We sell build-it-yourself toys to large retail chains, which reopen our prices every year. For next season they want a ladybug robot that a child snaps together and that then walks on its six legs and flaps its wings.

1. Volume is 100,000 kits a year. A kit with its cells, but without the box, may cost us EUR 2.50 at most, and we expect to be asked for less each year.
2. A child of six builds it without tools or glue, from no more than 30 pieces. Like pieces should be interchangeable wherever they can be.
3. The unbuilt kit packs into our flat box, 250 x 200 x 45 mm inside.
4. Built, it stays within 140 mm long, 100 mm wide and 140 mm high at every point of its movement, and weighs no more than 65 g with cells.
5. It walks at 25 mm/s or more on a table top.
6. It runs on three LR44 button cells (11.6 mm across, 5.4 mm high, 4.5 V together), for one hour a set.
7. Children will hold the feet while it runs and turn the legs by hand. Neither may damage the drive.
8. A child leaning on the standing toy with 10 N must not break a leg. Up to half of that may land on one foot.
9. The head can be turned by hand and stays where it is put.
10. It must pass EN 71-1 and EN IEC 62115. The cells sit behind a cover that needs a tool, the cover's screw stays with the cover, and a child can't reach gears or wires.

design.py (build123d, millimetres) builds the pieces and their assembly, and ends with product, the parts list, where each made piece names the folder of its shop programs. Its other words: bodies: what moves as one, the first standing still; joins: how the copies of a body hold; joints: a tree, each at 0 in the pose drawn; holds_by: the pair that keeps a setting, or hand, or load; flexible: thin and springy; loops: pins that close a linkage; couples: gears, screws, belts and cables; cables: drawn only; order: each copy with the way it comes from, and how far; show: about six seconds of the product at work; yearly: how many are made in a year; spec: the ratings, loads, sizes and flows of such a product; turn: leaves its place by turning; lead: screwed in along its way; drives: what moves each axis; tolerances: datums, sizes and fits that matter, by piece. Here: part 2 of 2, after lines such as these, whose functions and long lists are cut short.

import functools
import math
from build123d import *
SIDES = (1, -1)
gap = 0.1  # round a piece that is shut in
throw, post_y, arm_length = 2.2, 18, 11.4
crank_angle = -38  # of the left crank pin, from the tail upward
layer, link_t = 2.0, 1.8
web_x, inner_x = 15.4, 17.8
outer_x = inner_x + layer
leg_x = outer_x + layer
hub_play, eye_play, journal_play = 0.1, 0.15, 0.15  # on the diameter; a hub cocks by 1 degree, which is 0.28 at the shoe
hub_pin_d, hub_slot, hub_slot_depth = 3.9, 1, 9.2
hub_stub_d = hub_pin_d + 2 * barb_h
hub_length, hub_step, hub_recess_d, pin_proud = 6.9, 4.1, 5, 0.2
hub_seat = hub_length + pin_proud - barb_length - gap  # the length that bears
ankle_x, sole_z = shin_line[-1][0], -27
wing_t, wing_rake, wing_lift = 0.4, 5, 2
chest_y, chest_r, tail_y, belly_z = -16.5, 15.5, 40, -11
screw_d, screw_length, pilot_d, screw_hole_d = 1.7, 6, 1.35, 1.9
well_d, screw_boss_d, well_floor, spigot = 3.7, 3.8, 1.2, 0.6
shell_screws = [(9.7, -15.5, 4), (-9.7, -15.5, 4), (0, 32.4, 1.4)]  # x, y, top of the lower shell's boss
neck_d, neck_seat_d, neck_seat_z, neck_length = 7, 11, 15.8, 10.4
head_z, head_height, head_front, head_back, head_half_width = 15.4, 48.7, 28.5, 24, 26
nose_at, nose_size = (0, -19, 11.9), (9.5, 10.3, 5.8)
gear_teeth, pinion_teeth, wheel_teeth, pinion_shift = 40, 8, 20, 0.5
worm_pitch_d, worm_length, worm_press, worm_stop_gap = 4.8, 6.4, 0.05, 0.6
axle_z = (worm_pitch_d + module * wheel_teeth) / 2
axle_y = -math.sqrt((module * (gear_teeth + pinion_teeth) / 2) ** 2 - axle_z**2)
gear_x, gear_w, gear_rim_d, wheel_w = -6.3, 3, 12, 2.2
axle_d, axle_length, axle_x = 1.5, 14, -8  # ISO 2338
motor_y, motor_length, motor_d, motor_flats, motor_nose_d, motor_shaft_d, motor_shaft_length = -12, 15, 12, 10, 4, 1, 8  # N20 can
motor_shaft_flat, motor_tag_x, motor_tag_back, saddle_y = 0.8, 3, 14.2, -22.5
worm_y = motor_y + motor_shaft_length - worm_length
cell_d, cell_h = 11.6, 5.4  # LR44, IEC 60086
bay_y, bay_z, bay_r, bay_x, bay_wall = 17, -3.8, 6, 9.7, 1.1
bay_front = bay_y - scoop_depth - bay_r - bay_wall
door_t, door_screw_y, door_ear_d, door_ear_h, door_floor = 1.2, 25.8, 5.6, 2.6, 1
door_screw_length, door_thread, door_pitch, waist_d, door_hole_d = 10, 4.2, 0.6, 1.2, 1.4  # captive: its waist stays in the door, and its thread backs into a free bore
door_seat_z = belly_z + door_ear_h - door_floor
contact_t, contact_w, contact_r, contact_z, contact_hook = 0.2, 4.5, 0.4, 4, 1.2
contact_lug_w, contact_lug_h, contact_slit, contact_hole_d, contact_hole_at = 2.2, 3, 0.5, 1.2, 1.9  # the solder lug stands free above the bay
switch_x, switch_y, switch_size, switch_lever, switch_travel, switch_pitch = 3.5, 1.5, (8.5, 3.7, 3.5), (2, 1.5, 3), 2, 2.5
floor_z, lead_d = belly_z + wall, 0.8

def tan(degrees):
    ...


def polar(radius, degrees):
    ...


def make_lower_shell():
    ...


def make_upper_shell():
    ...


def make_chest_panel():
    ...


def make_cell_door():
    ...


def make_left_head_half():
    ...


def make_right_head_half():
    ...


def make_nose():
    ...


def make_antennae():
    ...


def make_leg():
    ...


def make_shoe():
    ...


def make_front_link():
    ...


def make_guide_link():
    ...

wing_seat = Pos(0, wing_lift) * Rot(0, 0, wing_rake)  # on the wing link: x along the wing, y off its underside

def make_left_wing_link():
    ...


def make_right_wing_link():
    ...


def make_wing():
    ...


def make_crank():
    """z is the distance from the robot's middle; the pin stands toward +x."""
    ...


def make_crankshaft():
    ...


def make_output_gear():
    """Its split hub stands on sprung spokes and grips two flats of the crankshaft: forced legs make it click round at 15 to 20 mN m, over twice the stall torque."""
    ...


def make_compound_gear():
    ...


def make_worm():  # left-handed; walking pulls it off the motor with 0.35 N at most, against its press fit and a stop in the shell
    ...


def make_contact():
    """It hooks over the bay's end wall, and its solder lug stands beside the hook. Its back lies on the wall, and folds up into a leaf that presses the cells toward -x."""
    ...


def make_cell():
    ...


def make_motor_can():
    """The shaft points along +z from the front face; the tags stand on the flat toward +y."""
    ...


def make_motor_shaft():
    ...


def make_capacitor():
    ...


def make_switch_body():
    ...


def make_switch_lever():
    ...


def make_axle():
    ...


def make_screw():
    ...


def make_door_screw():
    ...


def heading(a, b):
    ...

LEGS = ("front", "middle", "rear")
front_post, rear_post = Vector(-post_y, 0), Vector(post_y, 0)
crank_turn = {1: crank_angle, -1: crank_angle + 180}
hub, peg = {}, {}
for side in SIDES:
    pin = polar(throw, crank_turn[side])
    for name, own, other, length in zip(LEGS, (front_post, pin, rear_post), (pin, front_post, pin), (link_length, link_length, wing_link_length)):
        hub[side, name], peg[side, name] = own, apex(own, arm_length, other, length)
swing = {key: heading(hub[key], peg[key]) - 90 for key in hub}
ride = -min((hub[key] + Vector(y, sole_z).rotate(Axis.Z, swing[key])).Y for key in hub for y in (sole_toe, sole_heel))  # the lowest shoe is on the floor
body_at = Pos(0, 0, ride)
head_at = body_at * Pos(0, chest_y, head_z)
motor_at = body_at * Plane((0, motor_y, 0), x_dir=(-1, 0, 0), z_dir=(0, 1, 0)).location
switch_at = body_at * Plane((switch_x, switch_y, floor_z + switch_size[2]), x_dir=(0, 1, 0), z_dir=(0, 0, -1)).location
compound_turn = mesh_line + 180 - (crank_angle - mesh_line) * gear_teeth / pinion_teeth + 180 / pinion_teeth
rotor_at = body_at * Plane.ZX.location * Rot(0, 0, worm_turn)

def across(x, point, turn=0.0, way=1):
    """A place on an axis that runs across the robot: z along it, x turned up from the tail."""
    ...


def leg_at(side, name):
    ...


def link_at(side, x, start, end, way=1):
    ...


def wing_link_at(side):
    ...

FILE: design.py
if __name__ == "__main__":
    middle = Vector(0, 0)
    assembly = Compound(children=[
        body_at * make_lower_shell(),  # Lower shell-1
        body_at * make_upper_shell(),  # Upper shell-1
        body_at * make_chest_panel(),  # Chest panel-1
        body_at * make_cell_door(),  # Cell door-1
        *[body_at * Pos(x, y, top - spigot - well_floor) * Rot(180, 0, 0) * make_screw() for x, y, top in shell_screws],  # Shell screw
        body_at * Pos(0, door_screw_y, door_seat_z) * Rot(180, 0, 0) * make_door_screw(),  # Door screw-1
        *[across(cell_h * (k - 0.5), Vector(bay_y, bay_z), way=-1) * make_cell() for k in range(3)],  # Cell
        *[body_at * Pos(side * bay_x, bay_y, contact_z) * Rot(0, 0, 90 - 90 * side) * make_contact() for side in SIDES],  # Cell contact
        switch_at * make_switch_body(),  # Slide switch body-1
        switch_at * make_switch_lever(),  # Slide switch lever-1
        motor_at * make_motor_can(),  # Motor can-1
        rotor_at * Pos(0, 0, motor_y) * make_motor_shaft(),  # Motor shaft-1
        body_at * Pos(0, motor_y - motor_tag_back, motor_flats / 2 + 1) * make_capacitor(),  # Capacitor-1
        rotor_at * Pos(0, 0, worm_y) * make_worm(),  # Worm-1
        across(axle_x, Vector(axle_y, axle_z)) * make_axle(),  # Gear axle-1
        across(0, Vector(axle_y, axle_z), compound_turn) * make_compound_gear(),  # Compound gear-1
        across(gear_x, middle, crank_angle) * make_output_gear(),  # Output gear-1
        across(0, middle, crank_angle) * make_crankshaft(),  # Crankshaft-1
        *[across(0, middle, crank_turn[side], side) * make_crank() for side in SIDES],  # Crank
        *[link_at(side, inner_x, hub[side, "middle"], peg[side, "front"]) * make_front_link() for side in SIDES],  # Front link
        *[link_at(side, outer_x, front_post, peg[side, "middle"], side) * make_guide_link() for side in SIDES],  # Guide link
        wing_link_at(1) * make_left_wing_link(),  # Left wing link-1
        wing_link_at(-1) * make_right_wing_link(),  # Right wing link-1
        *[wing_link_at(side) * wing_seat * Pos(0, wing_t / 2) * Rot(90 * side, 0, 0) * make_wing() for side in SIDES],  # Wing
        *[leg_at(side, name) * Rot(0, 0, 90 - 90 * side) * make_leg() for side, name in hub],  # Leg
        *[leg_at(side, name) * Pos(side * ankle_x, 0, sole_z) * make_shoe() for side, name in hub],  # Shoe
        head_at * make_left_head_half(),  # Left head half-1
        head_at * make_right_head_half(),  # Right head half-1
        head_at * Pos(nose_at) * make_nose(),  # Nose-1
        head_at * Pos(0, 0, head_height) * make_antennae(),  # Antennae-1
    ])


def made(folder, material, finish):
    return {"folder": folder, "material": material, "finish": finish}


def spot(x, y, z):
    return [x, y, z + ride]


def hinge(name, on, moves, x, point):
    return {"name": name, "type": "hinge", "on": on, "moves": moves, "at": spot(x, point.X, point.Y), "axis": [1, 0, 0]}


def put(way, travel, *copies):
    return {"put": list(copies), "from": way, "travel": travel}


def cable(finish, *points):
    return {"d": lead_d, "finish": finish, "through": [["body", spot(*at), list(way)] for at, way in points]}


def hip_fit(place, more, band):
    """The two diameters on which a hub bears; place gives the point on their axis, so far from the hub's inner face."""
    return [{"at": place(depth), "d": d + more, "size": band} for depth, d in ((hub_step / 2, hub_stub_d), (hub_seat - 0.5, hub_pin_d))]


bore_band, pin_band = [-0.03, 0.05], [-0.05, 0.03]  # a hip's play stays between 0.04 and 0.2
worm_band = [-0.03, 0.03]  # the worm's bore is always tight on the motor's shaft
UP, DOWN, LEFT, RIGHT = [0, 0, 1], [0, 0, -1], [1, 0, 0], [-1, 0, 0]
bodies, joints, loops, joins, limb_steps = {}, [], [], [], []
for n, (side, hand) in enumerate(zip(SIDES, ("left", "right")), 1):
    outward, pin = [side, 0, 0], hub[side, "middle"]
    legs = {name: f"Leg-{3 * n - 2 + k}" for k, name in enumerate(LEGS)}
    wing_way = polar(1, heading(pin, peg[side, "rear"]) + wing_rake)
    links = {"front": f"Front link-{n}", "wing": f"{hand.title()} wing link-1", "guide": f"Guide link-{n}"}
    limb_steps += [put(outward, 12, link) for link in links.values()]
    for name, leg in legs.items():
        shoe, down = leg.replace("Leg", "Shoe"), polar(1, swing[side, name] - 90)
        bodies[f"{hand} {name} leg"] = [leg, shoe]
        joints.append(hinge(f"{hand} {name} hip", "crankshaft" if name == "middle" else "body", f"{hand} {name} leg", side * (leg_x + 1), hub[side, name]))
        joins.append([shoe, leg, "press"])
        limb_steps += [put(outward, 12, leg), put([0, down.X, down.Y], 6, shoe)]
    for link, on, x, start, leg in (("front", "crankshaft", inner_x, pin, "front"), ("guide", "body", outer_x, front_post, "middle"), ("wing", "crankshaft", outer_x, pin, "rear")):
        name, x = f"{hand} {link} link", side * (x + link_t / 2)
        bodies[name] = [links[link]]
        joints.append(hinge(name, f"{hand} {leg} leg", name, x, peg[side, leg]))
        loops.append({"between": [name, on], "at": spot(x, start.X, start.Y), "axis": [1, 0, 0]})
        joins.append([links[link], legs[leg], "snap"])  # the far eye, behind the peg's barb; the near one is shut in behind a hub
    joins += [[leg, f"Crank-{n}" if name == "middle" else "Lower shell-1", "snap"] for name, leg in legs.items()]  # each hub turns on the pin that it snaps over
    bodies[f"{hand} wing link"].append(f"Wing-{n}")
    joins.append([f"Wing-{n}", links["wing"], "snap"])
    limb_steps.append(put([0, wing_way.X, wing_way.Y], 20, f"Wing-{n}"))

# Where the leads are soldered: motor tags, switch pins and the lugs of the contacts
tag_x, tag_y, tag_z = motor_tag_x + 0.1 + lead_d / 2, motor_y - motor_tag_back, motor_flats / 2 + 1.6
pin_x, pin_z = switch_x + 0.2 + lead_d / 2, floor_z + switch_size[2] + 2.6
lug_x, lug_aside, lug_z = bay_x - contact_t - lead_d / 2, (contact_w - contact_lug_w) / 2, contact_z + contact_hole_at
red, jelly, ruby, black = "#e8202a plastic", "translucent #f01e28 plastic", "translucent #ad1420 plastic", "#1c1c1e plastic"
motor = "brushed DC micro motor N20, 10 x 12 x 15, flatted 1 mm shaft, side tags, 4.5 V, 10000 rpm, 50 mA, 0.1 mN m"
switch = "slide switch SPDT, 8.5 x 3.7, 2 mm travel, lever 3"

product = {
    "name": "Walking ladybug robot toy",
    "yearly": 100000,
    "pieces": {
        "Lower shell": made("lower_shell", "ABS", ruby),
        "Upper shell": made("upper_shell", "ABS", ruby),
        "Chest panel": made("chest_panel", "ABS", red),
        "Cell door": made("cell_door", "ABS", ruby),
        "Left head half": made("left_head_half", "ABS", black),
        "Right head half": made("right_head_half", "ABS", black),
        "Nose": made("nose", "ABS", red),
        "Antennae": made("antennae", "TPU", jelly),
        "Leg": made("leg", "ABS", black),
        "Shoe": made("shoe", "TPE", jelly),
        "Front link": made("front_link", "acetal (POM)", red),
        "Guide link": made("guide_link", "acetal (POM)", red),
        "Left wing link": made("left_wing_link", "acetal (POM)", red),
        "Right wing link": made("right_wing_link", "acetal (POM)", red),
        "Wing": made("wing", "PET", "clear #8fd3ee plastic") | {"flexible": True},
        "Crank": made("crank", "acetal (POM)", red),
        "Crankshaft": made("crankshaft", "free-cutting steel 11SMnPb30", "zinc steel"),
        "Output gear": made("output_gear", "acetal (POM)", "white plastic"),
        "Compound gear": made("compound_gear", "PA6", "white plastic"),
        "Worm": made("worm", "acetal (POM)", "white plastic"),
        "Cell contact": made("cell_contact", "phosphor bronze", "nickel"),
        "Gear axle": {"bought": "ISO2338 1.5x14"},
        "Shell screw": {"bought": "TAPPING 1.7x6"},
        "Door screw": {"bought": f"captive thread-forming pan head screw {screw_d} x {door_screw_length}, cross recess, thread {door_thread} long, waist {waist_d}", "material": "steel", "finish": "zinc steel", "grams": 0.19,
                       "threads": [{"male": True, "d": screw_d, "pitch": -door_pitch, "from": [0, 0, door_thread - door_screw_length], "to": [0, 0, -door_screw_length]}]},
        "Cell": {"bought": "LR44 alkaline button cell, 1.5 V, 0.12 Ah", "material": "steel, nickel plated", "finish": "nickel", "grams": 2},
        "Motor can": {"bought": motor, "material": "steel, nickel plated", "finish": "nickel", "grams": 4.9},
        "Motor shaft": {"bought": motor, "material": "stainless steel", "finish": "steel", "grams": 0.15},
        "Capacitor": {"bought": "ceramic capacitor 100 nF 50 V", "material": "ceramic", "finish": "#d9a441 plastic", "grams": 0.05},
        "Slide switch body": {"bought": switch, "material": "zinc steel", "finish": "zinc steel", "grams": 0.24},
        "Slide switch lever": {"bought": switch, "material": "pom", "finish": "black plastic", "grams": 0.04},
    },
    "tolerances": {
        "Leg": {"features": hip_fit(lambda depth: [depth, 0, 0], hub_play, bore_band)},
        "Crank": {"features": hip_fit(lambda depth: [throw, 0, leg_x + depth], 0, pin_band)},
        "Lower shell": {"features": [fit for side in SIDES for y in (-post_y, post_y) for fit in hip_fit(lambda depth: [side * (leg_x + depth), y, 0], 0, pin_band)]},
        "Worm": {"features": [{"at": [0, 0, worm_length / 2], "d": motor_shaft_d - worm_press, "size": worm_band}]},
    },
    "bodies": {
        "body": ["Lower shell-1"],
        "crankshaft": ["Crankshaft-1", "Output gear-1", "Crank-1", "Crank-2"],
        "compound gear": ["Compound gear-1"],
        "rotor": ["Motor shaft-1", "Worm-1"],
        "head": ["Left head half-1", "Right head half-1", "Nose-1", "Antennae-1"],
        "switch lever": ["Slide switch lever-1"],
        **bodies,
    },
    "joins": [
        ["Worm-1", "Motor shaft-1", "press"],
        ["Output gear-1", "Crankshaft-1", "press"],  # between the sprung jaws of the slip clutch
        ["Crank-1", "Crankshaft-1", "press"],
        ["Crank-2", "Crankshaft-1", "press"],
        ["Capacitor-1", "Motor can-1", "solder"],
        ["Left head half-1", "Right head half-1", "press"],
        ["Left head half-1", "Upper shell-1", "snap"],
        ["Right head half-1", "Upper shell-1", "snap"],
        *joins,
    ],
    "joints": [
        hinge("crank", "body", "crankshaft", 0, Vector(0, 0)),
        hinge("compound gear", "body", "compound gear", 0, Vector(axle_y, axle_z)),
        {"name": "rotor", "type": "hinge", "on": "body", "moves": "rotor", "at": spot(0, motor_y, 0), "axis": [0, 1, 0]},
        {"name": "neck", "type": "hinge", "on": "body", "moves": "head", "at": spot(0, chest_y, neck_seat_z + 3), "axis": UP, "holds_by": ["Left head half-1", "Upper shell-1"]},
        {"name": "switch", "type": "slide", "on": "body", "moves": "switch lever", "at": spot(switch_x, switch_y, floor_z), "axis": [0, 1, 0], "range": [0, switch_travel]},
        *joints,
    ],
    "loops": loops,
    "couples": [
        {"follows": "compound gear", "drive": "crank", "ratio": -gear_teeth / pinion_teeth, "between": ["Compound gear-1", "Output gear-1"]},
        {"follows": "rotor", "drive": "compound gear", "ratio": wheel_teeth, "between": ["Worm-1", "Compound gear-1"]},
    ],
    # 0.1 mN m at 10000 rpm, through 100 to 1 at 30 % efficiency; the cells' own resistance limits stall to 0.24 mN m
    "drives": [{"joint": "crank", "by": ["Motor can-1", "Motor shaft-1"], "rated": 0.003, "peak": 0.007, "speed": 600, "brake": False}],
    # One rail: 4.5 V from three LR44 in series, up to 50 mA walking and 100 mA at stall. The cells give under 0.5 A into a short,
    # so there is no fuse; nor is there a board, sensor or brake.
    # Plus contact (left), red lead, slide switch (the only stop), yellow lead, motor with 100 nF across its tags, black lead, minus contact (right).
    # The leads are soldered on the bench; contacts, switch and motor go in as one harness, which lies under the crankshaft.
    "cables": [
        cable("red plastic", ((lug_x, bay_y - lug_aside, lug_z), (0, -1, 0)), ((8.2, 11, 4), (-0.2, -1, -0.9)), ((7.2, 6.6, -1.6), (-0.4, -1, -1)), ((pin_x, switch_y + switch_pitch, pin_z), (-1, -0.2, 0))),
        cable("yellow plastic", ((pin_x, switch_y, pin_z), (1, -0.3, 0)), ((7.4, -3.5, -1.8), (0.1, -1, 0.8)), ((6.6, -10.5, 3.6), (-0.3, -1, 0.6)), ((5.2, -19, tag_z), (-0.2, -1, 0)), ((tag_x, tag_y, tag_z), (0, -1, 0))),
        cable("black plastic", ((-tag_x, tag_y, tag_z), (0, 1, 0)), ((-5.2, -19, tag_z), (-0.1, 1, 0)), ((-7, -11.6, 4), (-0.6, 1, -0.8)), ((-9, -7, -0.5), (-0.1, 1, -1)), ((-8.6, 0, -4), (0, 1, 0)),
              ((-8.2, 8, 0.6), (0, 1, 1)), ((-8.2, 14, lug_z - 0.3), (0, 1, 0.2)), ((-lug_x, bay_y + lug_aside, lug_z), (-0.1, 1, 0))),
    ],
    "order": [
        {"put": ["Lower shell-1"]},
        put(UP, 15, "Cell contact-1", "Cell contact-2"),
        put(UP, 25, "Slide switch body-1", "Slide switch lever-1"),
        {"group": "motor", "steps": [{"put": ["Motor can-1", "Motor shaft-1"]}, put([0, 1, 0], 8, "Worm-1"), put(UP, 5, "Capacitor-1")]},
        put(UP, 15, "@motor"),
        {"group": "crankshaft", "steps": [{"put": ["Crankshaft-1"]}, put(RIGHT, 15, "Output gear-1"), put(LEFT, 8, "Crank-1"), put(RIGHT, 8, "Crank-2")]},
        put(UP, 18, "@crankshaft"),
        {"group": "compound gear", "steps": [{"put": ["Gear axle-1"]}, put(LEFT, 12, "Compound gear-1")]},
        put([0, -tan(24), 1], 10, "@compound gear"),
        put(UP, 15, "Chest panel-1"),
        put(UP, 22, "Upper shell-1"),  # once the gears are greased
        put(DOWN, 25, "Shell screw-1", "Shell screw-2", "Shell screw-3"),
        *[put(DOWN, 18, f"Cell-{n}") for n in (1, 3, 2)],
        {"put": ["Cell door-1"], "turn": {"at": spot(0, bay_front - gap, floor_z), "axis": [1, 0, 0], "angle": -15}, "path": [[0, 1.6, -0.45], [0, 0, -10]]},
        put(DOWN, 14, "Door screw-1") | {"lead": door_pitch, "at": spot(0, door_screw_y, door_seat_z)},  # its thread forms its way through the door, once
        *limb_steps,
        {"group": "head", "steps": [{"put": ["Right head half-1"]}, put(LEFT, 12, "Nose-1"), put(LEFT, 12, "Antennae-1"), put(LEFT, 30, "Left head half-1")]},  # the right half lies open side up
        put(UP, 14, "@head"),
    ],
    "show": [
        {"move": {"neck": -40}, "seconds": 0.7},
        {"move": {"neck": 0, "switch": switch_travel}, "seconds": 0.7},
        {"move": {"crank": 2160}, "seconds": 3.6, "steady": True},
        {"move": {"switch": 0}, "seconds": 0.6},
    ],
    "spec": {"grams": 55, "volts": 4.5, "watts": 0.23, "run_hours": 1},
}
